**Background**

Laboratories that study oxides need large single crystals free of crucible contamination. Many of these compounds lose oxygen or evaporate near their melting point unless they are grown under high gas pressure. We want to offer an optical floating-zone crystal furnace: light melts a short zone between a feed rod and a seed, and the zone travels along the rod.

**Goals**

- Grow crystals at least 130 mm long from the 6.8 mm rods that the laboratories press.
- Melt materials at up to 2500 °C, with heating adjustable from zero to full.
- Work at up to 250 bar in argon, oxygen or a mixture, after pumping the chamber below 1 × 10⁻⁴ mbar.
- Move each rod on its own at 0.2 to 150 mm/h and turn it at up to 60 rpm.
- Run for three days without a stop.
- Show the melt and measure its temperature during growth.
- Let one person open and clean the chamber by hand between runs.

**Constraints**

- Five furnaces a year. Parts and shop hours: under €220,000 each.
- Cabinet within 1.8 m wide and 1.1 m deep, operator's screens apart; ceiling 3.4 m; mass under 1000 kg.
- Laboratory supplies: 400 V three-phase fused at 40 A, cooling water at 4 l/min, gas in 6 mm tube, a 200 mm exhaust duct.
- Nobody may reach the chamber above 1 bar. The operator must be shielded from the light and from a burst.
- Electrical equipment to IEC 60204-1; instruments in 19-inch format to IEC 60297.
- We are a small maker of scientific apparatus with machining, sheet-metal, welding and electronics shops. Foundries, moulders, platers, heat treaters, optical polishers, crystal growers and catalogue suppliers are within reach.

# The design

**Getting the light to the rod**

The zone should be heated evenly all round. Lamps facing each other across the rod make a low machine, but they heat it from two sides, and each lamp brings its own supply, igniter and adjustment. At €220,000 I want one lamp. So I put everything on a vertical axis: a 5 kW xenon arc at the near focus of a lower ellipsoid, a crossover, and an upper ellipsoid that gathers the light on the melt from all round.

The lower mirror is 440 mm across at its rim. Seen from the arc it reaches from 55° below the horizontal to 24° above, so it catches (sin 55° + sin 24°)/2, about 60 % of an even source. The upper mirror is 600 mm across at its rim. The arc is at 510 mm height, the crossover at 1300 and the melt at 2310.

That distance is needed, because the seed drive hangs below the melt, in the light. Its shade ends at 1701 mm, and the power shutter must fit between that and the crossover. With the feed drive on top, the stack ends at 2979 mm. The price of one axis is a cabinet 3020 mm high, with a chamber too high to work on comfortably from the floor.

The lamp supply only regulates from 80 to 160 A, so it can't take the heat to zero. Four swinging blades do that. At the crossover they would sit in the focus, so I place them about 260 mm above it, where the cone is some 165 mm across. They are 3 mm stainless 310, and I still expect red heat when they are shut at full power. The rounded tips of opposite blades stay 5.4 mm apart when cold, to leave room to grow. What slips through lands on the shade of the seed drive.

The pyrometer would also read reflected lamp light. A chopper at the crossover cuts the beam: its 80 mm paddle, 130 mm from the shaft, passes at 8.2 m/s at 600 rpm, so any one point of the focus is dark for about 10 ms. The camera looks up at 13° from under the mirror's rim.

**Holding the pressure in the light**

I design for 300 bar, to have margin over 250. The window must be a tube. The hoop stress at the bore of any tube, however thick, is higher than the pressure itself. Quartz would therefore carry over 25 MPa at the brief's limit, and it is usually held to under 10 in tension. Sapphire it is: 72 mm outside, 36 inside, with 30 × (36² + 18²)/(36² − 18²) = 50 MPa at 300 bar. The melt's heat stresses the wall too; that has to be worked out and added before release. Sapphire is costly, so I keep it to 103 mm: 33 below the melt and 70 above, since most of the light comes from above. A loose quartz liner catches the vapour and comes out with the cylinder for cleaning.

The gas pushes the heads apart with π/4 × 36² × 30 = 31 kN. Tie rods beside the cylinder would stand in the converging light. I use a yoke instead: two beams of 34CrNiMo6, 65 mm high, and two 46 mm columns 704 mm apart, just outside the mirror's ring. The aluminium frame then carries only weight.

Stiffness matters more than strength here. As plain bars 50 and 80 mm wide, the beams bend 0.95 and 0.59 mm, so the heads move about 1.5 mm apart. The seal grooves start 5 mm inside the cylinder's ends, so the seals can slide about 4 mm before they reach the chamfer of the bore. At the lower beam's bore, with 51 mm of width left, the stress is about 150 MPa; the tempered steel yields at 700.

The lower head opens by a ring nut, M90 × 2. Two spigots of 12 mm must come free, so 34 mm of travel leaves 10 mm to take the cylinder out sideways. The lower head seals on its socket at 44 mm and in the cylinder at 36, so pressure pushes it shut with 15 kN. With friction of 0.15 on thread and lip, that jams the nut with about 200 N m. The nut is anodised 7075 aluminium, because a stainless one would tend to seize on the nickel-copper head.

Stainless steel can burn in oxygen at this pressure. Heads, socket, and the vacuum valve's body and stem are therefore of nickel-copper alloy 400. Their thinnest wall, under the seal groove of the upper head's spigot, carries 30 × (16² + 12²)/(16² − 12²) = 107 MPa at 300 bar; the annealed alloy yields at 170.

**Moving the rods without a sliding seal**

A 10 mm shaft through a seal would be pushed out with 2 kN at 250 bar, and the seal would have to creep and turn for three days in oxygen. I close the shaft inside a tube and move it with ring magnets through the wall. The tube is nickel-copper alloy K-500, which is not magnetic and resists burning far better than alloy 625: 25 mm outside, 18 inside, 95 MPa at the bore. Aged, it yields at over 550.

The cost is a soft coupling. I estimate that it slips at 18 N; shaft, magnet, holder and rod weigh about 4 N. The rods must never be driven hard against each other.

Pulling uses a stepper with a 27:1 gearbox and a self-locking screw of 2 mm lead. A 1.8° motor gives 5400 steps per turn of the screw, 0.37 µm each, or one step every 7 s at 0.2 mm/h. Rotation goes by a hexagon shaft and gears of 18 and 54 teeth. The stroke is 195 mm: 150 for the crystal and 45 to draw its top down, so that the cylinder, lifted off the lower spigot, can pass over it.

The motors stand 284 mm off the axis, outside the cone, which has a radius of 241 mm at the lower beam. The drive itself stays in the shadow of a black, water-cooled copper disc of 96 mm.

**Five a year, without tooling**

A welded frame would need machining after welding. I take slot profile, sawn, drilled and tapped in jigs: six 80 × 80 posts with rails between them. Steel walls of 1.5 mm are laser cut, and their folded edges hook in the slots. They can't come out once the rail above is in, so the rack's back gets a screwed panel over a 501 × 1044 mm opening for service.

The mirrors are turned from 6061, stress relieved after roughing, and polished. Electroformed mirrors would need a mandrel for each shape, which five sets a year don't repay. The heads are turned from annealed alloy 400, with a milled water groove closed by a brazed jacket of 316L. The beams are simple outlines, milled from bar. The sapphire is cored, ground and polished by its supplier.

Lamp, supplies, pumps, motors, bearings, gas valves and locks are bought. The instruments fill a 551 mm bay beside the 840 mm process bay.

Assembly runs from the bottom up: posts and lower rails, lamp module, lower rack, chopper and lower walls; then middle rails, shutter, upper mirror, upper yoke, lower yoke and vacuum line; last the upper walls, roof, wiring, fronts and doors. The upper yoke is lowered from above the posts. That needs an assembly hall, so it can't be repeated under a 3.4 m ceiling, and moving the finished furnace in must be planned.

**Where it stands against the brief**

Two changes that this list calls for are not yet in the model: the second pressure switch for the door locks, with its wiring, and a burst disc for at most 300 bar. The step platform is bought complete and isn't drawn.

- Crystal length: to be tested. The seed drive has stroke for 150 mm, though the cylinder then passes over the crystal with next to nothing to spare. The feed rod sets the limit first: it can hang 173 mm out of its drawn-back holder before it bars the cylinder's way, and the last 26 mm can't reach the melt. That leaves 147 mm, or about 132 mm of crystal at the same diameter from a rod of 90 % density. The brief's 130 mm need 89 %, which the laboratories must confirm; looser rods call for a longer feed stroke. The holders take 6.8 mm rods.
- 2500 °C: to be tested. Drive shade, lower beam and cable shades cover about 30 % of the light cone's section. That loss stays open: the light left on the melt has to be worked out against what the zone loses at 2500 °C, and if it is short, the shades must shrink. It also leaves gaps in the ring of light that the rods' rotation must even out.
- Heating from zero to full: met by the blades' geometry: shut, they leave only the middle, which the drive shade covers; open, they stand 94 mm off the axis, where the cone's radius is 86. Their life at red heat is to be tested. The controller keeps the doors locked until the blades have cooled; how long that takes has to be measured, and set before delivery.
- 250 bar: to be tested. Cylinder, lower beam, heads and pressure tubes are worked out above at 300 bar; the four M6 screws of each pressure tube then carry 22 kN, or 280 MPa, so each needs over 5.6 kN of preload. The burst disc opens only at 345 bar, above all these sums, and must be changed for one that opens between 250 and 300.
- Oxygen at full pressure: missed until an ignition test is passed. Stainless steel and alloy 625 are not proof against ignition, so heads, socket, valve and rod holders are of nickel-copper alloy 400, and the tubes, shafts, magnet cases and small fasteners of the non-magnetic K-500; both resist burning far better, but cost more. The FKM seals are not proof against ignition either, and the gas lines and their fittings stay stainless, so cleanliness and slow filling matter. Before oxygen is let in, the seals, the gas lines and all metal in the chamber must pass an ignition test.
- 1 × 10⁻⁴ mbar: to be tested. The valve's port is only 12 mm, to keep the gas force on its plug at 3.4 kN. Pumping is slow, and the gauge reads lower than the chamber.
- 0.2 to 150 mm/h and 60 rpm: met by the drives, rated for 0.6 mm/s, or 2160 mm/h, and 70 rpm. Evenness at the slow end is to be tested through the magnets.
- Three days without a stop: to be tested.
- View and temperature of the melt: provided; accuracy to be tested.
- Opening by hand: missed from the floor, to be tested from a step platform. The ring nut is 2.15 m up and the cylinder 2.3 m, inside the mirror's rim. A bought platform 0.8 m high comes with the furnace and brings them to 1.35 and 1.5 m above the feet. It is railed against falls and on braked wheels, because it has to stand where the upper door swings and can only be rolled up once that is open. From there it takes 17 turns of the nut; cleaning by one person is to be tested.
- No access above 1 bar: missed as long as one failed switch can hide the pressure. The door locks get their release current through a switch that opens above 0.5 bar. It is a single switch, backed only by the controller's release output. A second one must go in series with it before the furnace leaves us, on the chamber's gas feed behind the shut-off valve, so that a blocked outlet can't hide the pressure from both; the controller must check at each filling that both have opened. In series, one open switch hides the other from it, so each needs a signal contact of its own. That wiring has to be worked out, and room found for it: all 108 control terminals are taken.
- Shielding: provided by filter glass and closed walls; light leaks and burst protection are to be tested. First the energy of a burst has to be worked out against the 3 mm door skin and the 6 mm panes.
- Size: met, 1631 mm wide, 976 deep over knobs and mains gland, 3020 high, against 1800, 1100 and a ceiling of 3400.
- Mass: met by estimate, 830 kg of the 1000 allowed, to be weighed.
- Supplies: met, but for the water's pressure: what the 4 mm bores need has to be worked out, and the laboratory asked for it. It draws 13 of 40 A and is laid out for 3 of 4 l/min of water; 2 kW warm that by 10 K. The duct flange is 200 mm, and the gas unions take 6 mm tube.
- IEC 60204-1: designed to it, to be tested. IEC 60297: met by the fronts, 482.6 mm wide in units of 44.45.
- €220,000: not costed; quotes and shop hours must be added up before release. One lamp, a short sapphire, sawn profile and catalogue units serve it.

design.py (build123d, millimetres) builds the pieces and their assembly, and ends with product, the parts list, where each made piece names the folder of its shop programs. Its other words: bodies: what moves as one, the first standing still; joins: how the copies of a body hold; joints: a tree, each at 0 in the pose drawn; stops: copies that meet at the end of a range; loops: pins that close a linkage; couples: gears, screws, belts and cables; cables: drawn only; order: each copy with the way it comes from, and how far; show: about six seconds of the product at work; yearly: how many are made in a year; spec: the ratings, loads, sizes and flows of such a product; drives: what moves each axis; tools: tool points with their payload; harnesses: wires and cables with their ends, holds and runs, cut to length. Part 1 of 8:

FILE: design.py
"""High-pressure optical floating-zone crystal furnace: one 5 kW xenon lamp, two ellipsoids on a vertical axis, 300 bar."""
import functools
import math
from collections import defaultdict

from build123d import *


X, Y, Z = Vector(1, 0, 0), Vector(0, 1, 0), Vector(0, 0, 1)
SIDES = (-1, 1)

# ---- Sizes: standard parts
PITCH = {2.5: 0.45, 3: 0.5, 4: 0.7, 5: 0.8, 6: 1, 8: 1.25, 10: 1.5, 12: 1.75, 16: 2, 20: 2.5}
CLEAR = {2.5: 2.9, 3: 3.4, 4: 4.5, 5: 5.5, 6: 6.6, 8: 9, 10: 11}
COUNTERBORE = {2.5: 5, 3: 6.5, 4: 8, 5: 10, 6: 11, 8: 15}
CAP_HEAD = {2.5: (4.5, 2), 3: (5.5, 2.5), 4: (7, 3), 5: (8.5, 4), 6: (10, 5), 8: (13, 6), 10: (16, 8)}  # ISO 4762: head, key
BUTTON_HEAD = {3: (5.7, 1.65, 2), 4: (7.6, 2.2, 2.5), 5: (9.5, 2.75, 3), 6: (10.5, 3.3, 4), 8: (14, 4.4, 5)}  # ISO 7380: head, height, key
SET_KEY = {3: 1.5, 4: 2, 5: 2.5, 6: 3}  # ISO 4026
NUT = {4: (7, 3.2), 5: (8, 4.7), 6: (10, 5.2), 8: (13, 6.8), 10: (16, 8.4), 20: (30, 18)}  # ISO 4032: flats, height

PRESS, LIGHT_PRESS, BUSH_PRESS = 0.02, 0.01, 0.04  # interference of pins and bearings; of the small ball bearings; the oversize that bushes are sold with
BEARING_EDGE = 0.3
SENSOR_D, SENSOR_PITCH, SENSOR_L, SENSOR_GAP, SENSOR_NUT_T = 5, 0.5, 25, 1, 2.5

# ---- Sizes: slot profile, series 40, slot 8
CELL = 40
PROFILE_R = 3
SLOT_W, SLOT_LIP, SLOT_DEEP = 8.2, 4.5, 12.2
SLOT_ROOM, SLOT_KNEE, SLOT_FLOOR = 20.4, 7.2, 10.4
CORE_D, CORE_TAP = 6.8, 22
POST_CORE_D, FOOT_TAP = 14, 65
HAMMER_L, HAMMER_W, HAMMER_B, HAMMER_BEVEL, HAMMER_RIB = 19, 7.8, 5, 2.5, 2.2

# ---- Sizes: cabinet
WIDTH, DEPTH, HEIGHT = 1631, 920, 3020
POST = 2 * CELL
BAY = 840  # process bay, clear
RACK_BAY = WIDTH - BAY - 3 * POST
SIDE_BAY = DEPTH - 2 * POST
BAY_X = (POST, POST + BAY)
RACK_X = (BAY + 2 * POST, WIDTH - POST)
AXIS_X, AXIS_Y = POST + BAY / 2, DEPTH / 2  # the optical axis
RACK_MID = sum(RACK_X) / 2
OUTER_SLOT, INNER_SLOT = CELL / 2, 1.5 * CELL
FOOT_D, FOOT_H, FOOT_STUD = 76, 25, 60
ROOF_T, WALL_T, FLOOR_T, TAPPED_T = 2, 1.5, 3, 4  # the last for sheet that is tapped M4
FRAME_TOP = HEIGHT - ROOF_T - 4  # under the roof and its screw heads
LOWER = (122, 1500)  # the two openings, from and to
UPPER = (LOWER[1] + 3 * CELL, FRAME_TOP - CELL)
WALL_TUCK = 12  # a wall's top edge in its slot
WALL_PLAY, WALL_HOOK, WALL_NOTCH = 1, 7.5, 25  # its folds lie so far behind the lips, reach so far past the slot's middle, and end so far under the top
KEY_SLANT = 15  # of the holes for a ball-ended key
EARTH_CLIP, EARTH_CLIP_T, EARTH_CLIP_X, EARTH_CLIP_GRIP, EARTH_NOTCH = (25, 8), 0.5, 230, 0.1, (25.5, 2)
EDGE_GAP = 2
EXHAUST_D, EXHAUST_Z = 200, 1785
EXHAUST_PCD, EXHAUST_OD, EXHAUST_T = 220, 240, 15
FLOOR_SCREW_X = 220
BACK_Y = DEPTH - OUTER_SLOT + SLOT_W / 2  # the back walls' outer face
GRILLE_W, GRILLE_CUT, GRILLE_T, FAN_D, FAN_DEEP = 323, 292, 14, 220, 120
INLET_X, INLET_Z, FAN_Z = 755, 320, 1030
SERVICE_Z, SERVICE_PLATE, SERVICE_LAP, SERVICE_T = 1300, (240, 160), 20, TAPPED_T
HATCH_W, HATCH_Z, HATCH_LAP, HATCH_SCREW_IN, PANEL_SCREW = 501, (146, 1190), 23, 60, (4.8, 9.5, 3.9)  # the rack's service opening; a sheet screw and its core hole
ISOLATOR_AT, ISOLATOR_SCREW, GLAND_AT, GLAND_THREAD, EARTH_AT = (-45, 0), 24, (45, 0), 32, (85, -40)
WATER_X, WATER_Z, BULKHEAD_THREAD = (800, 860), 2180, 12  # in and out, through the back wall

# ---- Sizes: doors, as shut
JAMB_T, JAMB_DEEP, SILL_DEEP = 2, 76, 32
SILL_H, HINGE_JAMB_W, LOCK_JAMB_W = 35, 32, 20
SILL_SCREW_X = (-250, 250)
PIVOT_X, PIVOT_Y = 100, -12
DOOR_OPEN = 151
HINGE_H, HINGE_IN, KNUCKLE_D, HINGE_GAP, HINGE_SINK = 60, 148, 14, 0.5, 9
SKIN_T, SKIN_IN = 3, 8
SKIN_X = (103, 918)
SEAL_W, SEAL_T, SEAL_SQUEEZE = 8, 3, 1.5  # the shut door squeezes the foam by a third
SKIN_Y = -SEAL_T - SKIN_T  # outer face
DOOR_X = (115, 896)  # the profile frame
DOOR_IN = 38
DOOR_Y = CELL / 2 - SEAL_T
DOOR_RAIL_L = DOOR_X[1] - DOOR_X[0] - 2 * POST
BRACE_OUT, BRACE_OFF = 22, 42  # a brace's end, from its block's seat and screw
BRACE_FOOT_TAIL, BRACE_FOOT_H, BRACE_GRIP = 9.5, 80, 16
WINDOW_Z, WINDOW_W, WINDOW_H, WINDOW_PITCH = 2222, 110, 90, 118
PANE_LAP, PANE_T = 3, 6
WINDOW_FRAME = (290, 160, 10)
WINDOW_SCREWS = [(x, z) for x in (-133, 133) for z in (-68, 68)]
HANDLE_L, HANDLE_OUT, HANDLE_SCREW = 200, 19, 75
LOCK_X, LOCK_Y, LOCK_IN = 856, 45, 168
LOCK_W, LOCK_DEEP, LOCK_L, LOCK_HEAD = 50, 40, 166, 32
LOCK_TONGUE, LOCK_SCREW, LOCK_SINK = 103, 55, 18

# ---- Sizes: rack, IEC 60297
UNIT, FRONT_W, FRONT_HOLES, FRONT_GAP = 44.45, 482.6, 465.1, 0.8
FRONT_Y, FRONT_T = 3, 3
EAR_SEAM_X, EAR_SEAM = 219, (0.5, 0.3)  # where the ears of an instrument front begin; wide, deep
UPRIGHT_W, UPRIGHT_DEEP, UPRIGHT_T = 50, 30, 6
STRIP_W, STRIP_SCREW_X = 33.4, 16
STRIP_SCREW_Z = (290, 1070)
UPRIGHT_SCREW_Z = (230, 1130)
FRONT_SCREW = {1: (0,), 4: (-50.8, 50.8), 6: (-95.25, 95.25), 8: (-95.25, 95.25)}
TOP_FRONT_SCREW = (22.2, 82.55)
LOWER_FRONTS = [("Front 8U", 8), ("Front 4U", 4), ("Front 1U", 1), ("Front 4U", 4), ("Front 1U", 1), ("Front 4U", 4), ("Front 1U", 1), ("Stop front", 4)]
UPPER_FRONTS = [("Gas front", 6), ("Front 1U", 1), ("Meter front", 4), ("Front 1U", 1), ("Spare front", 4), ("Front 1U", 1)] + [("Front 4U", 4), ("Front 1U", 1)] * 2
GAUGES_AT = [(38, 206), (-160, 93), (38, 93)]  # from the front's middle and lower edge
REGULATORS_AT = [(-100, 58), (98, 58)]
GAS_VALVES_AT = [(-26, 66), (172, 66), (-147, 179)]
FILTER_AT, FLOW_METER_AT, SWITCH_AT, SAMPLE_VALVE_AT, DISPLAY_AT = (-176, 115), (-115, 123), (-190, 43), (-136, 44), (50, 81)
GAUGE_THREAD, REGULATOR_THREAD, VALVE_THREAD, FILTER_THREAD = 56, 42, 22, 64
GAUGE_BACK, REGULATOR_BACK, VALVE_BACK, METER_BACK = 52, 86, 59, 156  # to the mouths of their ports
REGULATOR_PORTS, VALVE_PORTS = [(14, 8), (0, -16), (-14, 8)], [(10, 0), (-10, 0)]  # inlet, outlet, gauge
FLOW_METER_SCREW, FLOW_METER_PORTS, FLOW_METER_BACK = 22, [(0, -10), (0, 10)], 18
DISPLAY, DISPLAY_CUT, DISPLAY_SCREW = (224, 130), (200, 112), (106, 58)
STOP_AT, STOP_COLLAR, STOP_BACK = (15, 45), 12, 55  # just past the screens' left edge, in sight of console, gas front and doors
RESET_AT = (80, STOP_AT[1])

# ---- Sizes: inside the rack
TRAY_LIP = 25
TRAY_Y = AXIS_Y - CELL - EDGE_GAP  # half depth of what lies on the cross bearers
PUMP_TRAY_Z, GAS_TRAY_Z = 700, UPPER[0]
SUPPLY, SUPPLY_FOOT_T, SUPPLY_SCREW_X = (440, 700, 500), 3, 200
BACKING_AT, BACKING_SCREWS = (-130, 160), (60, 100)
COMPUTER_AT, COMPUTER, COMPUTER_SCREWS = (-70, -220), (290, 300, 100), (120, 125)
FLOW_CONTROLLERS_AT, PRESSURE_CONTROLLER_AT, CONTROLLER_SCREW = [(x, -170) for x, _ in REGULATORS_AT], (-185, 172), 35
CONTROLLER_PORT, CONTROLLER_AXIS = 82, 22
GAS_TUBE_D, GAS_TUBE_WALL, GAS_TUBE_R, SOCKET_L = 6, 1.5, 15, 14
UNION_ARM, INLINE_L, NIPPLE_L, MIXER_Y, LINK_Y = 26, 64, 40, 0, -335
COIL_L = 50
GAS_BRACKET_Y, GAS_BRACKET, GAS_BRACKET_SCREW = 412, (410, 200, 56), (120, 368)
PANEL_BEARER_Z, PANEL_HALF, PANEL_LAP, PANEL_T, PANEL_SCREW_Y = (800, 1450), 375, 30, TAPPED_T, 320
DIN_RAIL_Z, WIRE_DUCT_Z, WIRE_DUCT = (870, 1090, 1310), (965, 1215, 1405), (40, 60)
ROW_BACK, LONG_ROW, SHORT_ROW, ROW_SCREW_IN = 330, 660, 380, 10
SIDE_DUCT_Y, SIDE_DUCT_L, DUCT_SLOT, DUCT_PITCH = 352, 480, 12, 20
DUCT_LID_T, DUCT_BARB, DUCT_GROOVE = 1.2, 0.6, (55, 57)
BOARD, BOARD_R, BOARD_T, BOARD_AT, BOARD_SPACER = (280, 130), 3, 2, (-195, 1230), 10
BOARD_SCREWS = [(x, y) for x in (-134, 134) for y in (-52, 52)] + [(0, 12), (0, -34)]
MOTOR_SOCKET_X, SENSOR_SOCKET_X, POWER_SOCKET_X, BUS_SOCKET_X = [23 * k for k in range(-5, 6)], [17 * k - 42 for k in range(10)], -110, -70
DIN_ROWS = [  # each from the back forward
    ["Mains terminals", "Control terminals"],
    ["Lamp breaker", "Contactor", "Contactor"] + ["Breaker"] * 3 + ["Relay"] * 4 + ["Control supply"],
    ["Safety relay", "Protector", "Controller", "Analogue module", "Analogue module"],
]

# ---- Sizes: light path
ARC_Z, CROSSOVER_Z, MELT_Z = 510, 1300, 2310  # the three foci
LOWER_RIM_R, LOWER_RIM_Z, LOWER_HOLE_R, LOWER_MIRROR_T = 220, 610, 55, 6
LOWER_SEAT_R, LOWER_LIP_R, LIP_T = 225, 231, 6
UPPER_RIM_R, UPPER_RIM_Z, UPPER_HOLE_R, UPPER_MIRROR_T = 300, 2260, 85, 8
LAMP_CAP_D, LAMP_PIN_D, LAMP_PIN_L, LAMP_NECK_D, BULB_D, BULB_L, ARC_GAP = 32, 14, 22, 24, 70, 120, 7.5
CATHODE_CAP, ANODE_CAP = (328, 395), (665, 715)
CAP_COLLAR_L, CAP_VENT_D, CAP_VENTS = 12, 6, (12, 26)  # two rows of vents, from the pin's shoulder

# ---- Sizes: lamp table, from the optical axis
FLOOR_Z = LOWER[0] + TAPPED_T
LEG_X, LEG_Y, TABLE_X, TABLE_Z = 182, 290, 238, 547
SILL_TOP = FLOOR_Z + POST
TABLE_SCREW_X = 130
CROSS_ARM_Z = 343  # underside
CROSS_ARM_TOP = CROSS_ARM_Z + CELL
CROSS_ARM_X, CROSS_ARM_Y = (-384, 216), -55
MAST_X, MAST_TOP = -300, 770
IGNITER_STUD_X = 36  # over 1 of air for each kV between its studs
SHIELD_X, SHIELD_Z, SHIELD_T = (-440, -203), (650, 758), 3
MAST_SCREW_Z = (660, 748)
STAY_T, STAY_HALF, STAY_SCREW = 12, 32, 16
CARRIER_T, CARRIER_R = 8, 236
LOWER_STUDS = [(-TABLE_X, 0), (TABLE_X, 0), (0, LEG_Y)]
NOZZLE_D, NOZZLE_H, NOZZLE_FLOOR, NOZZLE_SCREW_X = 100, 31, 4, 32
NOZZLE_BORE, NOZZLE_HOLE = 64, 60  # the air leaves at 10 m/s, up round the bulb, and down round the cathode's cap
DUCT_W, DUCT_H, DUCT_Y, DUCT_LAP = 60, 25, (52, 108), 8
AIR_SENSOR_D, AIR_SENSOR_SEAT, AIR_SENSOR_X = 12, 26, 44  # M12 x 1
BLOWER_AT, BLOWER_D, BLOWER_H, BLOWER_LUG = (-48, 200), 170, 60, 100

# ---- Sizes: lamp stage, three like slides
STAGE_TRAVEL = 8  # each way
SLIDE_L, STAGE_W, STAGE_H, STAGE_WALL, STAGE_FLOOR, STAGE_AXIS = 70, 80, 47, 12, 5, 24
STAGE_END = SLIDE_L / 2 + STAGE_TRAVEL + STAGE_WALL
STAGE_ROD_D, STAGE_ROD_Y, STAGE_BUSH, STAGE_SCREW, STAGE_NUT_SINK = 8, 29, (10, 12), 25, 8
STAGE_ROD_SEAT, STAGE_SENSOR = STAGE_ROD_D + 0.03, (30, 38)
LIFT_Y, LIFT_Z, STAGE_ANGLE, ANGLE_T = 92, 285, (150, 100), 10
LAMP_ARM_T, LAMP_ARM_W = 8, 24
LAMP_ARM_Z, SOCKET_Z, SOCKET_D, INSULATOR_D, INSULATOR_TAP = (250, 258), 292, 36, 32, 13.5
SOCKET_LUG_Z = CATHODE_CAP[0] - LAMP_PIN_L / 2
PIN_BORE, PIN_BORE_L, SOCKET_FLAT, ANODE_CLAMP_TOP = LAMP_PIN_D + 0.02, LAMP_PIN_L + 2, 15.5, 749
PIN_SLIT, PIN_SLIT_X, PIN_SPINE, PIN_SCREW_X, PIN_SCREW_SEAT, PIN_SCREW_SINK = 2, 6.5, 8, 12, 5, 12
CLAMP_SCREW, CLAMP_WASHER = (5, 16), (11, 1.2)
LUG_W, LUG_T, LUG_L, LUG_BARREL = 18, 4, 40, (14, 12)  # 50 mm2, M8

# ---- Sizes: NEMA 17 motors, GT2 belts, Tr8 x 2 screws
MOTOR_W, MOTOR_HOLES, MOTOR_PILOT = 42.3, 31, 22
MOTOR_L, GEAR_MOTOR_L, SCREW_MOTOR_L = 48, 69, 34
MOTOR_SHAFT, GEAR_MOTOR_SHAFT = (5, 24), (8, 20)
PULLEY_D, PULLEY_L, BELT_W, BELT_T, BELT_AT = 19.9, 16, 6, 0.7, 1.5  # 32 teeth
LEAD_D, LEAD = 8, 2
LEAD_NUT_D, LEAD_NUT_L, LEAD_FLANGE, LEAD_NUT_SCREW = 10.2, 11.5, (22, 3.5), 8
STAND_H, STAND_T, STAND_W, STAND_LEG, STAND_SCREW, STAND_SENSOR_X = 58, 3, 48, 33, (52, 14), -32

# ---- Sizes: chopper and power shutter, from the optical axis
DECK_X, DECK_Y = BAY / 2 + CELL - EDGE_GAP, SIDE_BAY / 2 - EDGE_GAP
DECK_SCREW_X, DECK_SCREW_Y = BAY / 2 + OUTER_SLOT, 300
SHELF_Z, SHELF_HOLE = 1222, 110
SHELF_TOP = SHELF_Z + TAPPED_T
GUARD_X, GUARD_Y, GUARD_H, GUARD_T, GUARD_FOOT, GUARD_NOTCH_X = 272, (-368, 176), 185, 2, 24, 246
VENT_COLUMNS, VENT_PITCH, VENT_W, VENT_H, VENT_Z = 8, 59, 40, 15, (18, 40, 62, 84, 106, 165)
CHOPPER_Y, PADDLE_D, PADDLE_T, PADDLE_ARM = -130, 80, 1, 30
LOBE_D, LOBE_X, WEIGHT_D, WEIGHT_T, WEIGHT_X = 90, -35, 40, 7.5, -55  # balances the paddle
HUB_D, HUB_Z, HUB_SCREW = 26, (7, 19), 8
DECK_Z, DECK_T, DECK_HOLE = LOWER[1] + CELL, 8, 180
BLADE_PIVOT, BLADE_OPEN, BLADE_T = 150, 52, 3
BLADE_TIP_R = 6  # leaves opposite tips room to grow when red hot
BLADE_EDGE = [(100, -6), (120, 45), (112, 92), (164, 138), (196, 170)]  # one side of a shut blade, from its tip to the tail behind its pivot
SPINDLE_D, SPINDLE_L, SPINDLE_HEADS, COUPLING_SCREW = 8, 46, (8, 16), 8
BLADE_BUSH_D, BLADE_BUSH_L, BLADE_BUSH_FLANGE = 12, 16, 2
TENSIONER_D, TENSIONER_H, TENSIONER_THROW, TENSIONER_Y = 24, 18, 6, 80
BLADE_SENSOR_R, BLADE_SENSOR_ANGLE = 36, 26  # just inside the edge of a blade's cool tail, from its pivot and middle line
SHUTTER_FAN, SHUTTER_FAN_MOTOR, SHUTTER_FAN_MOUTH, SHUTTER_FAN_FOOT, SHUTTER_FAN_Y = (204, 50), 55, (6, 30), (16, 2), -285

# ---- Sizes: yoke and upper mirror, from the optical axis
BEAM_H, LOWER_BEAM_Z, UPPER_BEAM_Z = 65, 2057, 2563
LOWER_BEAM_TOP, UPPER_BEAM_TOP = LOWER_BEAM_Z + BEAM_H, UPPER_BEAM_Z + BEAM_H
LOWER_BEAM, UPPER_BEAM = (25, 288, 42, 392), (40, 412, 58, 470)  # half width, where the end begins, its half width, half length
BEAM_BOSS_D, NECK_D = 120, 68
BOSS_FLAT, KEYWAY, DOG_SCREW, DOG = 59, (14, 4), (10, 25), (7, 5)  # a dog-point screw keys and clamps each neck
HEAD_POST, HEAD_POST_SCREW, HEAD_SENSOR_Z = (20, 6), 18, 2241
BEAM_SADDLE_X, BEAM_LEAD_IN = (240, 110, -110, -240), 1
COLUMN_X, COLUMN_D, COLUMN_THREAD, COLUMN_END, COLUMN_FLATS = 352, 46, 20, 87, 41
YOKE_RAIL_TOP, YOKE_FOOT_Y, YOKE_FOOT_SINK = 2493, 42, 45
YOKE_RAIL_Z = YOKE_RAIL_TOP - POST
HANGER_T, HANGER_Z, HANGER_SCREW_Z = 30, (2208, YOKE_RAIL_Z - POST), (2233, 2308)
ARM_Y, ARM_T, ARM_TOP, ARM_STEP_X, ARM_TOE, ARM_SCREW_Z = 170, 20, 2284, 292, 20, (2225, 2267)
HANGER_L = SIDE_BAY / 2 - ARM_Y - ARM_T / 2
RING_R, RING_SIDES, RING_BORE_R, RING_Z = 326, 24, 309, (UPPER_RIM_Z - LIP_T, 2322)
RING_STUD_X, RING_STUD_HOLE, RING_TAP = 266, 7, 12

# ---- Sizes: chamber
STROKE, CRYSTAL_L = 195, 150  # the rest of the stroke draws the longest crystal out of the cylinder
CYLINDER_D, CYLINDER_BORE, CUSHION_T, SPIGOT_IN = 72, 36, 2, 12
CYLINDER_UNDER, CYLINDER_OVER = STROKE - CRYSTAL_L - SPIGOT_IN, 70  # its ends from the melt; the light comes from above
CYLINDER_L = CYLINDER_UNDER + CYLINDER_OVER
LINER_D, LINER_WALL, LINER_L = 33, 1.5, 76  # it ends 2 short of the upper spigot
LINER_RING_H, LINER_RING_WALL, LINER_RING_BORE, LINER_RING_GAP, LINER_RING_SPRING = 4, 0.8, 30, 1.5, 0.15
HEAD_D, HEAD_BORE = 96, 18
PUMPING_BORE = 24  # of the upper head, as far as the vacuum valve
LAND_D, LAND_H, JACKET_H = 60, 8, 14  # from the face that the jacket is brazed on
JACKET_OFF, LOWER_JACKET_OFF = CYLINDER_OVER + CUSHION_T + LAND_H, 72  # that face from the melt, on the upper and the lower head
LOWER_LAND_H, LOWER_JACKET_FOOT, LOWER_CONE, LOWER_JACKET_RIM = LOWER_JACKET_OFF - CYLINDER_UNDER - CUSHION_T, 6, (88, 77), 4
SPIGOT_D = CYLINDER_BORE - 0.1
SPIGOT_SEAL, GROOVE_W, GROOVE_FROM_TIP, BACKUP_T = (32, 2.5), 4.6, 7, 1.3  # 5 inside the bore, of which the yoke's stretch takes 1.5
SKIRT_BORE, SOCKET_SEAL = 44, (40, 2.5)
WATER_R, WATER_W, WATER_DEEP, WATER_ANGLE, WATER_D = 38, 9, 6, 20, 8
PORT_THREAD, PORT_SEAT, PORT_DEEP, PORT_CORE_DEEP, GAS_D = 10, 17, 7, 11, 4  # M10 x 1 ports, ISO 9974
LOWER_PORT_Z, LOWER_PORT_R, LOWER_WATER_ANGLE = 2217, 47, 30
HEAD_STROKE, HEAD_THREAD, HEAD_PITCH = 34, 90, 2  # the cylinder comes out sideways with 10 to spare
RING_NUT_D, RING_NUT_TOP, RING_NUT_LIP, FLUTE_Z = 108, 2174, 4, 2130
SOCKET_STEP_D, SOCKET_FLANGE_D, SOCKET_TOP = 76, 84, 2178
SOCKET_FLANGE_Z = LOWER_BEAM_TOP + 2 * RING_NUT_LIP
SKIRT_Z, SKIRT_FLOOR = SOCKET_FLANGE_Z + HEAD_STROKE, SOCKET_TOP + HEAD_STROKE + 0.5
GUIDE_PIN_Y, GUIDE_PIN, GUIDE_PIN_IN = 29, (6, 55), 12
UPPER_HEAD_D, UPPER_HEAD_FLATS, UPPER_FLATS_Z, UPPER_WATER_Z, HEAD_TURN = 110, 88, 2470, 2485, -20
THERMOSTAT, HEAD_THERMOSTAT_Z, DECK_THERMOSTAT_AT = (16, 14), 2406, (0, 115)

# ---- Sizes: vacuum valve and pump; z runs out of the upper head, x along the pipe
VALVE_Z, PIPE_RISE = 2515, 18
VALVE_W, VALVE_L, VALVE_BOLT, VALVE_BORE, VALVE_ROOM, VALVE_SEAT, VALVE_OUTLET = 65, 68, 23, 12, 30, 16, 25
BONNET_T, BONNET_SPIGOT, STEM_D, STEM_THREAD, STEM_PITCH, STEM_FLAT, VALVE_LIFT = 12, 21, 14, 12, 1.5, 3, 15
VALVE_SEAL, BONNET_SEAL, STEM_SEAL, PLUG_SEAL = (18, 2.5), (27, 2), (11, 2), (9, 2)
BONNET_SEAL_Z, STEM_SEAL_Z, VALVE_KNOB_Z = 62, 50, 84
PLUG_TIP, PLUG_GROOVE, VALVE_FLOOR, STEM_COLLAR = 6, (8, 12.2), 19, (18, 23)
KNOB_D, KNOB_HUB, VALVE_SENSOR_Y, RELIEF_THREAD, RELIEF_DEEP = 84, 8, 38, 27, 10
PIPE_D, PIPE_WALL, PIPE_Z, PIPE_L, ELBOW_L, WELD_SOCKET = 60, 2, 36, 347, 60, 4
PUMP_ROLL, GAUGE_ROLL, GAUGE_X, GAUGE_STUB = 18, 4, 215, 120
ISO_D, ISO_T, ISO_RECESS, ISO_RECESS_DEEP, CENTRING_WEB, CLAW_GROOVE = 95, 12, 70, 4.5, 3.9, 2  # ISO-K63
KF_D, KF_RECESS, KF_TUBE, KF_BORE = {16: 30, 25: 40}, {16: 17.2, 25: 26.2}, {16: 20, 25: 28}, {16: 16, 25: 24}  # KF16, KF25
KF_T, KF_RECESS_DEEP, KF_CONE, KF_STUB = 3, 2.5, 15, 30
CLAW_R, CLAW_T, KF_LUG_OUT, KF_LUG_T = 54, 9, 11, 8
PUMP_D, PUMP_FOOT_D, PUMP_STEPS = 100, 132, (34, 100, 140, 150)

# ---- Sizes: pulling drives; z runs away from the chamber, from the beam's outer face
FLANGE_D, FLANGE_T, FLANGE_PCD, FLANGE_SINK, FLANGE_SEAL = 80, 12, 52, 6.5, (24, 2.5)
RAISED_FACE = (NECK_D - 2, 0.5)  # the flange seats on the neck alone
TUBE_D, TUBE_L, TUBE_END, TUBE_STUD = 25, 330, 8, (10, 21)
TUBE_COLLAR = (27, 17)
ROD_X, JOURNAL_D, HEXAGON, ROD_BEARING, ROD_BALLS = 36, 5, 7, (16, 5), (7.5, 1.5)
DRIVE_PULLEY_Z, BRIDGE_Z, BRIDGE_LEG_Y, END_PLATE_T = FLANGE_T + 2, (31, 41), 33, 10  # a belt slips flat under its pulley
FIXED_BEARING_Z = BRIDGE_Z[0] + 2
ROD_SHOULDER = FIXED_BEARING_Z + ROD_BEARING[1]
BORE_CLIP, SHAFT_CLIP, CLIP_PLAY = (16.8, 1), (4.8, 0.6), 0.1  # groove and thickness of DIN 472 16 and DIN 471 5
FIXED_SEAT, FLOATING_SEAT = (ROD_BEARING[0] - LIGHT_PRESS, BRIDGE_Z[1] - FIXED_BEARING_Z), (ROD_BEARING[0] + 0.02, ROD_BEARING[1] + 1)
DRIVE_MOTOR_X, MOTOR_BLOCK_H, MOTOR_BLOCK_SCREW = 284, 34, (30, 15)
CARRIAGE_Z, CARRIAGE_FLATS, CARRIAGE_CHAMFER, NOSE_FLATS, ROD_HOLE = 49, 98, 4, 52, 10
LID_T, CARRIAGE_H, NOSE_H, LID_PCD = 18, 60, 81, 80
TUBE_BUSH = (28, 10)
MODULE, ROTOR_TEETH, PINION_TEETH, BACKLASH, GEAR_ROOM = 1, 54, 18, 0.08, 10
SMALL_BEARING, LARGE_BEARING, BEARING_W = (30, 42), (40, 52), 7
ROTOR_BORE, ROTOR_TOP, MAGNET_D, MAGNET_L = 26, 56, 36, 30
MAGNET_Z = CARRIAGE_Z + ROTOR_TOP - MAGNET_L
SHAFT_D, SHAFT_PLAY, SHAFT_TAIL_D, GUIDE_L, SHAFT_BUSH, BREATHER_D = 10, 0.06, 8, 10, (20, 11), 2
GUIDE_HUB, GUIDE_BREATHER_R = (10.5, 1.5), 6.8
HOLDER_D, HOLDER_L, HOLDER_OFF, HOLDER_GRIP, HOLDER_STUB = 16, 30, 26, 14, 9
HOLDER_MOUTH, HOLDER_SCREW_Z, HOLDER_SCREW_TURNS = (8, 12), 4, (0, 120, 240)
CRYSTAL_D, TIP_GAP = 6.8, 1
NEAR_SENSOR, FAR_SENSOR_Z, SENSOR_POST_Y, SENSOR_POST_H = (17, 39), -6, (30, 38), 12
CABLE_ROD_D, CABLE_ROD_SEAT, CABLE_ROD_END, CABLE_ROD_Y, CABLE_ROD_TIES, EAR_W = 10, 8, 7, 74, (85, 185, 285), 16
BELT_COVER, BELT_COVER_X, BELT_COVER_SCREW_X = (30, 25, 2), (52, 257), (82, 227)
SHADE_Y, SHADE_T = (-BELT_COVER[0] / 2, 44), 1
DRIVE_SHADE_D, DRIVE_SHADE_T, SHADE_LID_T, SHADE_EAR_W, SHADE_SCREW_X, SHADE_RECESS = 96, 14, 2, 56, 20, (22, 12)
SHADE_PORT, SHADE_WATER_R, SHADE_WATER_DEEP, SHADE_HOSE_TIES = (18, 70), 34, 5, (60, 145, 235)

# ---- Sizes: camera and pyrometer; x runs outward from the optical axis
CAMERA_TURN, CAMERA_R, CAMERA_Z, CAMERA_RISE = 106, 356, 2228, 55
LENS_D, LENS_Z, CAMERA_GRIP, CAMERA_LINK = 28, (62, 285), 240, 44
LENS_SEAMS, CAMERA_SEAMS = (28, 88, 112), (14, 39)  # from the lens's front and from the camera's
CAMERA_ROD_D, COLUMN_CLAMP, CAMERA_CLAMP, SLIT = 16, (64, 30), (38, 20, 24), 1.5
PYRO_TURN, PYRO_R, PYRO_Z, PYRO_D, PYRO_L = -58, 362, 2196, 18, 85
PYRO_PLATE_X, PYRO_PLATE_Y, PYRO_PLATE_T, PYRO_PLATE_SCREW = (304, 385), (-70, 70), 6, (312, 50)
PYRO_TRAVEL, MINI_H, MINI_BASE_SCREW, MINI_TABLE_SCREW, PYRO_ANGLE_T, PYRO_CLAMP_T = 6, 17, 18, 13, 4, 26
PYRO_ANGLE, PYRO_STAGE_Y, PYRO_LEG_Y = (40, 60), 12, PYRO_CLAMP_T / 2 + MINI_H

# ---- Sizes: console; y runs back from the seam between the screens
SCREEN, SCREEN_VIEW, SCREEN_RIM, SCREEN_T = (668, 400), (598, 336), 20, 40
SCREEN_MID, SCREEN_TILTS, VESA = 201, (25, 59), 100  # VESA 100
CONSOLE_X, CONSOLE_Y, CONSOLE_Z, CONSOLE_TURN = WIDTH + CELL / 2, -286, 1175, -27
CONSOLE_REACH, CONSOLE_SWING, CONSOLE_PIN_R, CONSOLE_GROOVE, CONSOLE_PIVOT_HOLE = 130, 45, 26, 8, 10.5
SCREEN_PLATE_W, SCREEN_PLATE_T, SCREEN_PLATE_L, SWIVEL_SCREWS = 140, 6, 270, (18, 52)
SWIVEL_W, SWIVEL_Z, FRICTION_T = 72, (-18, 12), 2
CONSOLE_PIN, CONSOLE_PIN_IN, PIVOT_TAP, PIVOT_WASHER, PIVOT_SPRING = (10, 22), 15, 15, (30, 2.5), (28, 10.2, 1.5, 1.7)
CONSOLE_ARM_H, CONSOLE_ARM_SINK = 70, 25
CONSOLE_ARM_TOP = CONSOLE_Z + SWIVEL_Z[0] - FRICTION_T

# ---- Sizes: cable ways and sockets
TIE_HOLE, TIE_BRIDGE, GROMMET_D, SCREEN_TIE = 5.5, 12, 50, (50, 120)
MOUNT, SADDLE_STUD, STUD_COLLAR, RING_T = (22, 16, 9), 8, 10, 1
MAINS_LANE, SIGNAL_LANE, MOTOR_LANE = 810, 745, 680
LADDER_Y, LADDER_T, LADDER_LIP, RUNG_W = (620, 875), 2, 15, 24
LOWER_RUNGS, UPPER_RUNGS = range(900, 1500, 170), range(1800, 2700, 200)
MOTOR_SOCKET_Y, CONSOLE_SADDLE_Y, CONSOLE_LANE, BACKING_LANE = MOTOR_W / 2 + 6, -50, 170, 200
POCKETS = {"JST": (12.6, 6, 5), "pluggable": (10.6, 15.4, 8), "RJ45": (14, 13.4, 13), "HDMI": (20.4, 10.4, 9), "USB-A": (16.4, 8.4, 12), "USB-B": (12.4, 11.4, 9), "C13": (25.4, 17.4, 17), "D-sub": (31.5, 15.4, 6)}
SOCKETS = {  # of the bought units: the plug, the socket's mouth, the way out
    **{f"{motor} case": [("JST XH 4", (0, MOTOR_SOCKET_Y, 4 - length), Y)] for motor, length in (("Stepper", MOTOR_L), ("Gear stepper", GEAR_MOTOR_L), ("Stage motor", SCREW_MOTOR_L))},
    "Mini stage base": [("lead", (-53, 0, 8), -X)],
    "Limit sensor": [("lead", (0, 0, -SENSOR_L), -Z)],
    "Pyrometer head": [("lead", (0, 0, -PYRO_L / 2), -Z)],
    "Camera body": [("M12 8", (0, 0, LENS_Z[1] + 52), Z)],
    "Air flow sensor": [("M12 4", (0, 0, 42), Z)],
    "Flow switch": [("M12 4", (30, 0, INLINE_L / 2), X)],
    "Door lock": [("M12 8", (0, LOCK_DEEP / 2, -LOCK_L / 2 - 10), -Z)],
    "Stop station": [("M12 4", (0, 0, -STOP_BACK), -Z)],
    "Reset button": [("M12 4", (0, 0, -STOP_BACK), -Z)],
    "Shut-off valve": [("M12 4", (COIL_L - 14, 0, INLINE_L / 2 + 25), Z)],
    "Pressure switch": [("M12 4", (25, 0, INLINE_L - 14), X)],
    "Thermostat": [("lead", (0, 0, THERMOSTAT[1]), Z)],
    "Turbo pump foot": [("M12 power 4", (0, -PUMP_FOOT_D / 2 - 10, 120), -Y)],
    "Vacuum gauge": [("M12 4", (0, 41, 70), Y)],
    "Flow controller": [("M12 4", (0, -23, 155), Z)],
    "Pressure controller": [("M12 4", (0, -23, 155), Z)],
    "Oxygen meter": [("M12 4", (-50, 30, -150), -Z), ("M12 4", (-50, -30, -150), -Z)],
    "Meter switch": [("lead", (0, 0, -35), -Z)],
    "Lamp supply": [("lead", (195, 270, SUPPLY[2]), Z), ("M12 4", (195, -150, SUPPLY[2] + 10), Z)],
    "Igniter": [("lead", (30, 55, MAST_SCREW_Z[0] + 9), -Z)],
    "Blower": [("lead", (BLOWER_AT[0] + BLOWER_D / 2, BLOWER_AT[1], 45), X)],
    "Shutter fan": [("lead", (SHUTTER_FAN[0] / 2 + SHUTTER_FAN_MOTOR, 0, SHUTTER_FAN[1] / 2 - 10), X)],
    "Rack fan": [("C13", (-FAN_D / 2 - 4, 95, -90), -X)],
    "Backing pump": [("C13", (85, -50, 90), X)],
    "Monitor case": [(kind, (x, 0, -SCREEN_T), -Z) for kind, x in (("C13", 95), ("HDMI", 130), ("USB-B", 160))],
    "Computer": [(kind, (COMPUTER[0] / 2, y, 40), X) for kind, y in zip(("HDMI", "USB-A", "HDMI", "USB-A", "pluggable 5.08 2", "D-sub 9"), (-125, -100, -75, -50, -10, 25))]
    + [(kind, (x, COMPUTER[1] / 2, 65), Y) for kind, x in (("RJ45", -125), ("USB-A", -100))],
}

KEY_HOLES_ACROSS = [PUMP_TRAY_Z - OUTER_SLOT]
KEY_HOLES_DEEP = [SHELF_Z - OUTER_SLOT, *HANGER_SCREW_Z, YOKE_RAIL_Z - INNER_SLOT, YOKE_RAIL_Z + INNER_SLOT, *PANEL_BEARER_Z]


# ---- Features, used inside BuildPart
def seat(point=(0, 0, 0), up=Z, along=None):
    """The place at a point, with its z along up and its x toward along."""
    up = Vector(up).normalized()
    along = (Y if abs(up.X) > 0.9 else X) if along is None else Vector(along)
    return Location(Plane(Vector(point), x_dir=along - up * along.dot(up), z_dir=up))


def polar(radius, degrees, z=0):
    return Vector(radius * math.cos(math.radians(degrees)), radius * math.sin(math.radians(degrees)), z)


def grid(xs, ys, zs):
    """Every point of the given coordinates; each is a number or several."""
    xs, ys, zs = [v if isinstance(v, (list, tuple)) else (v,) for v in (xs, ys, zs)]
    return [Vector(x, y, z) for x in xs for y in ys for z in zs]


def both(half, about=0):
    return (about - half, about + half)


def outline(corners, plane=Plane.XY):
    """A sketch through corners (u, v), or (u, v, radius) where they are rounded."""
    if sum(a[0] * b[1] - a[1] * b[0] for a, b in zip(corners, corners[1:] + corners[:1])) < 0:
        corners = corners[::-1]
    with BuildSketch(plane, mode=Mode.PRIVATE) as sketch:
        Polygon(*[corner[:2] for corner in corners], align=None)
        for u, v, radius in (corner for corner in corners if len(corner) == 3):
            fillet(sketch.vertices().sort_by_distance((u, v, 0))[0], radius)
    return sketch.sketch


def oblong(us, vs, radius=None):
    corners = [(us[0], vs[0]), (us[1], vs[0]), (us[1], vs[1]), (us[0], vs[1])]
    return [(*corner, radius) for corner in corners] if radius else corners


def mirrored(half):
    """An outline from its half on the +v side."""
    return half + [(u, -v, *radius) for u, v, *radius in half[::-1] if v]


def folded(path, thickness, radius):
    """The section of a sheet whose middle runs along path, bent with that inside radius."""
    ways = [(Vector(b) - Vector(a)).normalized() for a, b in zip(path, path[1:])]
    faces = {-1: [], 1: []}
    for point, before, after in zip(path, ways[:1] + ways, ways + ways[-1:]):
        mitre, turn = Z.cross(before + after) / (1 + before.dot(after)), before.cross(after).Z
        for side in SIDES:
            corner = Vector(point) + mitre * (side * thickness / 2)
            bend = () if abs(turn) < 1e-6 else (radius if side * turn > 0 else radius + thickness,)
            faces[side].append((corner.X, corner.Y, *bend))
    return faces[-1] + faces[1][::-1]


def prism(corners, axis, span, mode=Mode.ADD):
    """An outline extruded along X (corners are y, z), Y (x, z) or Z (x, y)."""
    plane = Plane.YZ.offset(span[0]) if axis is X else Plane.XZ.offset(-span[0]) if axis is Y else Plane.XY.offset(span[0])
    extrude(outline(corners, plane), amount=span[1] - span[0], dir=axis, mode=mode)


def turned(corners, mode=Mode.ADD):
    """A profile of (radius, z) revolved about z."""
    revolve(outline(corners, Plane.XZ), Axis.Z, mode=mode)


def stepped(start, steps, bore=0, mode=Mode.ADD):
    """A shaft along z from start, through steps of (diameter, end)."""
    corners = [(bore / 2, start)]
    for d, end in steps:
        corners += [(d / 2, corners[-1][1]), (d / 2, end)]
    turned(corners + [(bore / 2, steps[-1][1])], mode)


def block(xs, ys, zs, mode=Mode.ADD):
    with Locations((min(xs), min(ys), min(zs))):
        Box(*(abs(b - a) for a, b in (xs, ys, zs)), align=Align.MIN, mode=mode)


def boss(points, way, d, length, mode=Mode.ADD):
    with Locations(*[seat(point, way) for point in points]):
        Cylinder(d / 2, length, align=(Align.CENTER, Align.CENTER, Align.MIN), mode=mode)


def drill(points, way, d, depth):
    boss(points, way, d, depth, Mode.SUBTRACT)


def tap(points, way, d, depth):
    """Threads at their major diameter, with the core hole two pitches deeper."""
    drill(points, way, d, depth)
    drill(points, way, round(d - PITCH[d], 1), depth + 2 * PITCH[d])


def ream(points, way, d, depth):
    """Blind holes for pins, with the drilled hole a little deeper."""
    drill(points, way, d, depth)
    drill(points, way, round(d - 0.2, 1), depth + 1)


def rims(part, *circles):
    """The edges round z that have these (diameter, z)."""
    return [edge for edge in part.edges().filter_by(GeomType.CIRCLE) for d, z in circles if math.isclose(2 * edge.radius, d) and edge.arc_center == Vector(0, 0, z)]


def sink(points, way, screw, depth, sunk):
    """Clearance holes, counterbored for cap screws."""
    drill(points, way, CLEAR[screw], depth)
    drill(points, way, COUNTERBORE[screw], sunk)


def sockets(piece):
    for plug, mouth, out in SOCKETS[piece]:
        kind = plug.split()[0]
        with Locations(seat(mouth, out)):
            if kind == "M12":
                boss(ORIGIN, -Z, 12, 20)
                drill(ORIGIN, -Z, 9.5, 9)
                boss([polar(2.5, 45 + 90 * k, -9) for k in range(4)], Z, 1, 8.5)
            elif kind in POCKETS:
                wide, high, deep = POCKETS[kind]
                block(both(wide / 2), both(high / 2), (-deep, 0), Mode.SUBTRACT)
                block(both(wide / 3), both(0.5), (-deep, -1))  # contacts


CABLE_HOLES = defaultdict(list)


def cable_holes(piece, thickness):
    """For the ties and grommets that the wiring puts on a plate."""
    for mouth, way, d in CABLE_HOLES[piece]:
        drill([mouth], way, d, thickness)


def regular(flats, sides):
    """A regular polygon with a flat toward +x."""
    radius = flats / 2 / math.cos(math.pi / sides)
    return [tuple(polar(radius, (k + 0.5) * 360 / sides))[:2] for k in range(sides)]


def ring(outside, bore, length, edge=0):
    with BuildPart() as part:
        stepped(0, [(outside, length)], bore)
        if edge:
            chamfer(part.edges().filter_by(GeomType.CIRCLE), edge)
    return part.part


# ---- The list of pieces
PIECES = {}
PROFILE, MACHINED, BENT = "aluminium 6063-T6", "aluminium 6061-T6", "aluminium 5052-H32"
ANODISED, WHITE, RACK_GREY = "#b4b9c4 anodised aluminium", "#f3f1ea paint", "#e2e1dc paint"
BLACK_ANODISED, BLACK = "#1c1c1e anodised aluminium", "black plastic"


def made(name, material, finish, **words):
    def note(function):
        PIECES[name] = {"folder": function.__name__.removeprefix("make_"), "material": material, "finish": finish, **words}
        return functools.cache(function)
    return note


def bought(name, sold_as, material, finish, grams, **words):
    def note(function):
        PIECES[name] = {"bought": sold_as, "material": material, "finish": finish, "grams": grams, **words}
        return functools.cache(function)
    return note


def threads(points, way, d, length, pitch=None, male=False):
    return [{"male": male, "d": d, "pitch": pitch or PITCH[d], "from": list(Vector(p)), "to": list(Vector(p) + way * length)} for p in points]


ORIGIN = [Vector(0, 0, 0)]


# ---- Standard parts
@functools.cache
def make_cap_screw(d, length):
    head, key = CAP_HEAD[d]
    with BuildPart() as part:
        turned([(0, -length), (0.4 * d, -length), (d / 2, 0.1 * d - length), (d / 2, 0), (head / 2, 0), (head / 2, 0.9 * d), (head / 2 - 0.1 * d, d), (0, d)])
        prism(regular(key, 6), Z, (0.45 * d, d), Mode.SUBTRACT)
    return part.part


@functools.cache
def make_button_screw(d, length):
    head, high, key = BUTTON_HEAD[d]
    with BuildPart() as part:
        with BuildSketch(Plane.XZ):
            with BuildLine():
                Polyline((0.62 * key, high), (0, high), (0, -length), (0.4 * d, -length), (d / 2, 0.1 * d - length), (d / 2, 0), (head / 2, 0), (head / 2, 0.15 * high))
                RadiusArc((0.62 * key, high), (head / 2, 0.15 * high), 0.6 * head)
            make_face()
        revolve(axis=Axis.Z)
        prism(regular(key, 6), Z, (0.35 * high, high), Mode.SUBTRACT)
    return part.part


@functools.cache
def make_set_screw(d, length):
    with BuildPart() as part:
        turned([(0, -length), (0.38 * d, -length), (d / 2, 0.12 * d - length), (d / 2, 0), (0, 0)])
        prism(regular(SET_KEY[d], 6), Z, (-0.4 * length, 0), Mode.SUBTRACT)
    return part.part


@functools.cache
def make_stud(d, length):
    with BuildPart() as part:
        stepped(-length, [(d, 0)])
    return part.part


@functools.cache
def make_dowel(d, length):
    with BuildPart() as part:
        stepped(0, [(d, length)])
        chamfer(part.edges().filter_by(GeomType.CIRCLE), 0.4)
    return part.part


@functools.cache
def make_nut(d, high=None):
    flats, high = NUT[d][0], high or NUT[d][1]
    with BuildPart() as part:
        prism(regular(flats, 6), Z, (0, high))
        turned([(d / 2, 0), (0.48 * flats, 0), (0.6 * flats, 0.07 * flats), (0.6 * flats, high - 0.07 * flats), (0.48 * flats, high), (d / 2, high)], Mode.INTERSECT)
    return part.part


@functools.cache
def make_o_ring(bore, cord):
    with BuildPart() as part:
        Torus((bore + cord) / 2, cord / 2)
    return part.part


STANDARDS = {"Cap screw": "ISO4762 M", "Button screw": "ISO7380 M", "Set screw": "ISO4026 M", "Stud": "ROD M", "Nut": "ISO4032 M", "Thin nut": "ISO4035 M", "Dowel": "ISO2338 ", "O ring": "ORING "}


def standard(kind, *sizes):
    """Lists a standard part, and gives its name."""
    sold_as = STANDARDS[kind] + "x".join(f"{size:g}" for size in sizes)
    name = f"{kind} {sold_as.split()[1]}"
    PIECES[name] = {"bought": sold_as, "material": "rubber FKM"} if kind == "O ring" else {"bought": sold_as}
    return name


@bought("Hammer nut", "hammer nut for profile 40, slot 8, M6, steel", "mild steel", "zinc steel", 4.6, threads=threads([(0, 0, HAMMER_RIB)], -Z, 6, HAMMER_RIB + HAMMER_B))
def make_hammer_nut():
    with BuildPart() as part:
        prism([(v, u) for u, v in mirrored([(0, HAMMER_L / 2), (HAMMER_BEVEL - HAMMER_B, HAMMER_L / 2), (-HAMMER_B, HAMMER_L / 2 - HAMMER_BEVEL)])], X, both(HAMMER_W / 2))
        for length, rise, mode in ((HAMMER_L, -HAMMER_B, Mode.INTERSECT), (HAMMER_W, HAMMER_RIB, Mode.ADD)):
            with BuildSketch() as plan:
                Rectangle(HAMMER_W, length)
                fillet([v for v in plan.vertices() if v.X * v.Y > 0], 0.45 * HAMMER_W)  # it turns one way only
            extrude(amount=rise, mode=mode)
        Hole(3)
    return part.part


# ---- Frame
def cores(cells):
    return [CELL * (k - (cells - 1) / 2) for k in range(cells)]


def end_cores(cells):
    """The cores that take a rail's screws."""
    return sorted({cores(cells)[0], cores(cells)[-1]})

@functools.cache
def profile_section(across, high, smooth=False):
    """Slot profile of so many cells along x and y; smooth closes the slots of its +x face."""
    face = CELL / 2
    room = [(face - SLOT_LIP, SLOT_ROOM / 2), (face - SLOT_KNEE, SLOT_ROOM / 2), (face - SLOT_DEEP, SLOT_FLOOR / 2)]
    slot, shut = outline(mirrored([(face, SLOT_W / 2), (face - SLOT_LIP, SLOT_W / 2)] + room)), outline(mirrored(room))
    wing = [(18, 8), (11.5, 8), (6.5, 13)]
    void = outline(mirrored(wing + ([(-4, 13), (-9, 8)] if across == 2 else [(-u, v) for u, v in wing[::-1]])))
    with BuildSketch(mode=Mode.PRIVATE) as section:
        RectangleRounded(across * CELL, high * CELL, PROFILE_R)
        for turn, out, along in ((0, across, high), (90, high, across), (180, across, high), (270, high, across)):
            with Locations(*[Rot(0, 0, turn) * Pos(cores(out)[-1], v) for v in cores(along)]):
                add(shut if smooth and turn == 0 else slot, mode=Mode.SUBTRACT)
        with GridLocations(across * CELL - 10, high * CELL - 10, 2, 2):
            Rectangle(6, 6, mode=Mode.SUBTRACT)
        with GridLocations(CELL, CELL, across, high):
            Circle(CORE_D / 2, mode=Mode.SUBTRACT)
        if across == 2:
            Circle(POST_CORE_D / 2, mode=Mode.SUBTRACT)
            with PolarLocations(face, 4):
                add(void, mode=Mode.SUBTRACT)
        elif high > 1:
            with GridLocations(CELL, CELL, 1, high - 1):
                add(void, mode=Mode.SUBTRACT)
    return section.sketch


def rail(cells, length, tapped=True):
    """A profile one cell thick along z, its outer cores tapped M8 at both ends."""
    with BuildPart() as part:
        extrude(profile_section(1, cells), amount=length)
        if tapped:
            drill(grid(0, end_cores(cells), (0, length - CORE_TAP)), Z, 8, CORE_TAP)
    return part.part


def post_holes():
    """Mouths, direction, diameter and depth: the foot's thread, and the holes by which a key reaches the rails' screws"""
    rails = [LOWER[0] - INNER_SLOT, LOWER[0] - OUTER_SLOT, LOWER[1] + OUTER_SLOT, UPPER[0] - OUTER_SLOT, UPPER[1] + OUTER_SLOT]
    holes = [([Z * FOOT_H], Z, 16, FOOT_TAP), (grid(-CELL, cores(2), rails + KEY_HOLES_ACROSS), X, 6, POST), (grid(cores(2), -CELL, rails + KEY_HOLES_DEEP), Y, 6.5, POST)]
    rising = rails[0], rails[2]
    for side, heights in zip(SIDES, (rising, [z for z in rails if z not in rising])):  # where a bay rail covers the straight hole, the key comes in through that rail's slot
        way = X.rotate(Axis.Y, side * KEY_SLANT)
        holes.append(([head - way * POST for head in grid(CELL - SLOT_LIP - BUTTON_HEAD[8][1], cores(2), heights)], way, 6, POST))
    return holes


@made("Post", PROFILE, ANODISED)
def make_post():
    with BuildPart() as part:
        extrude(Plane.XY.offset(FOOT_H) * profile_section(2, 2), amount=FRAME_TOP - FOOT_H)
        for holes in post_holes():
            drill(*holes)
    return part.part


@bought("Slot cover", "clip-in cover strip for slot 8, anodised aluminium, 2993 long", "aluminium", ANODISED, 120)
def make_slot_cover():
    with BuildPart() as part:
        block(both(SLOT_W / 2), (0, SLOT_LIP), (FOOT_H, FRAME_TOP))
        block(both(SLOT_W / 2 - 1), (1, SLOT_LIP), (FOOT_H, FRAME_TOP), Mode.SUBTRACT)
    return part.part


@bought("Levelling foot", "levelling foot M16 x 60, base 76, 800 kg", "steel and polyamide", BLACK, 210, threads=threads([(0, 0, FOOT_H)], Z, 16, FOOT_STUD, male=True))
def make_levelling_foot():
    with BuildPart() as part:
        turned([(0, 0), (FOOT_D / 2, 0, 3), (FOOT_D / 2, 15, 3), (16, 18), (8, 18), (8, FOOT_H + FOOT_STUD), (0, FOOT_H + FOOT_STUD)])
        prism(regular(24, 6), Z, (18, FOOT_H))
    return part.part


@made("Bay bottom rail", PROFILE, ANODISED)
def make_bay_bottom_rail():
    return rail(2, BAY)


@made("Bay middle rail", PROFILE, ANODISED)
def make_bay_middle_rail():
    return rail(3, BAY)


@made("Bay rail", PROFILE, ANODISED)
def make_bay_rail():
    return rail(1, BAY)


@made("Rack bottom rail", PROFILE, ANODISED)
def make_rack_bottom_rail():
    return rail(2, RACK_BAY)


@made("Rack middle rail", PROFILE, ANODISED)
def make_rack_middle_rail():
    return rail(3, RACK_BAY)


@made("Rack rail", PROFILE, ANODISED)
def make_rack_rail():
    return rail(1, RACK_BAY)


@made("Side bottom rail", PROFILE, ANODISED)
def make_side_bottom_rail():
    return rail(2, SIDE_BAY)


@made("Side middle rail", PROFILE, ANODISED)
def make_side_middle_rail():
    return rail(3, SIDE_BAY)


@made("Side rail", PROFILE, ANODISED)
def make_side_rail():
    return rail(1, SIDE_BAY)


def wall(span, opening, holes=(), cuts=(), wired=None):
    """A sheet that stands in the rails' slots, its folded edges hooked behind the posts' lips; +y is inside."""
    edge, face, top = span / 2 + SLOT_LIP + WALL_T / 2 + WALL_PLAY, (WALL_T - SLOT_W) / 2, opening[1] + WALL_TUCK
    with BuildPart() as part:
        prism(folded([(-edge, WALL_HOOK), (-edge, face), (edge, face), (edge, WALL_HOOK)], WALL_T, WALL_T), Z, (opening[0] - SLOT_DEEP, top))
        for side in SIDES:
            block((side * (span / 2 + EDGE_GAP), side * span), both(SLOT_ROOM), (top - WALL_NOTCH, top), Mode.SUBTRACT)
        block(both(EARTH_NOTCH[0] / 2, EARTH_CLIP_X), both(SLOT_W), both(EARTH_NOTCH[1], opening[0] - SLOT_DEEP), Mode.SUBTRACT)
        for x, z, d in holes:
            drill([(x, -SLOT_W, z)], Y, d, SLOT_W)
        for x, z, wide, high in cuts:
            prism(oblong(both(wide / 2, x), both(high / 2, z), 1), Y, (-SLOT_W, 0), Mode.SUBTRACT)
        cable_holes(wired, WALL_T)
    return part.part


@bought("Earth clip", "toothed earthing edge clip for a 1.5 mm panel in slot 8, stainless", "stainless steel 301", "stainless", 3.5, flexible=True)
def make_earth_clip():  # its teeth, which bite through paint and anodising, are left off
    """Its jaws grip the wall's edge; its leg bears on one lip of the slot, and pushes the outer jaw under the other."""
    off, (long, deep) = EARTH_CLIP_T / 2 - EARTH_CLIP_GRIP, EARTH_CLIP
    jaw, (panel, lip), low = -SLOT_W / 2 - off, inset((WALL_T - SLOT_W / 2, SLOT_W / 2), off), 1 - SLOT_DEEP
    with BuildPart() as part:
        prism(folded([(jaw, -SLOT_LIP - 0.1), (jaw, low), (panel, low), (panel, 1), (lip, 1), (lip, -deep)], EARTH_CLIP_T, EARTH_CLIP_T), X, both(long / 2))
    return part.part
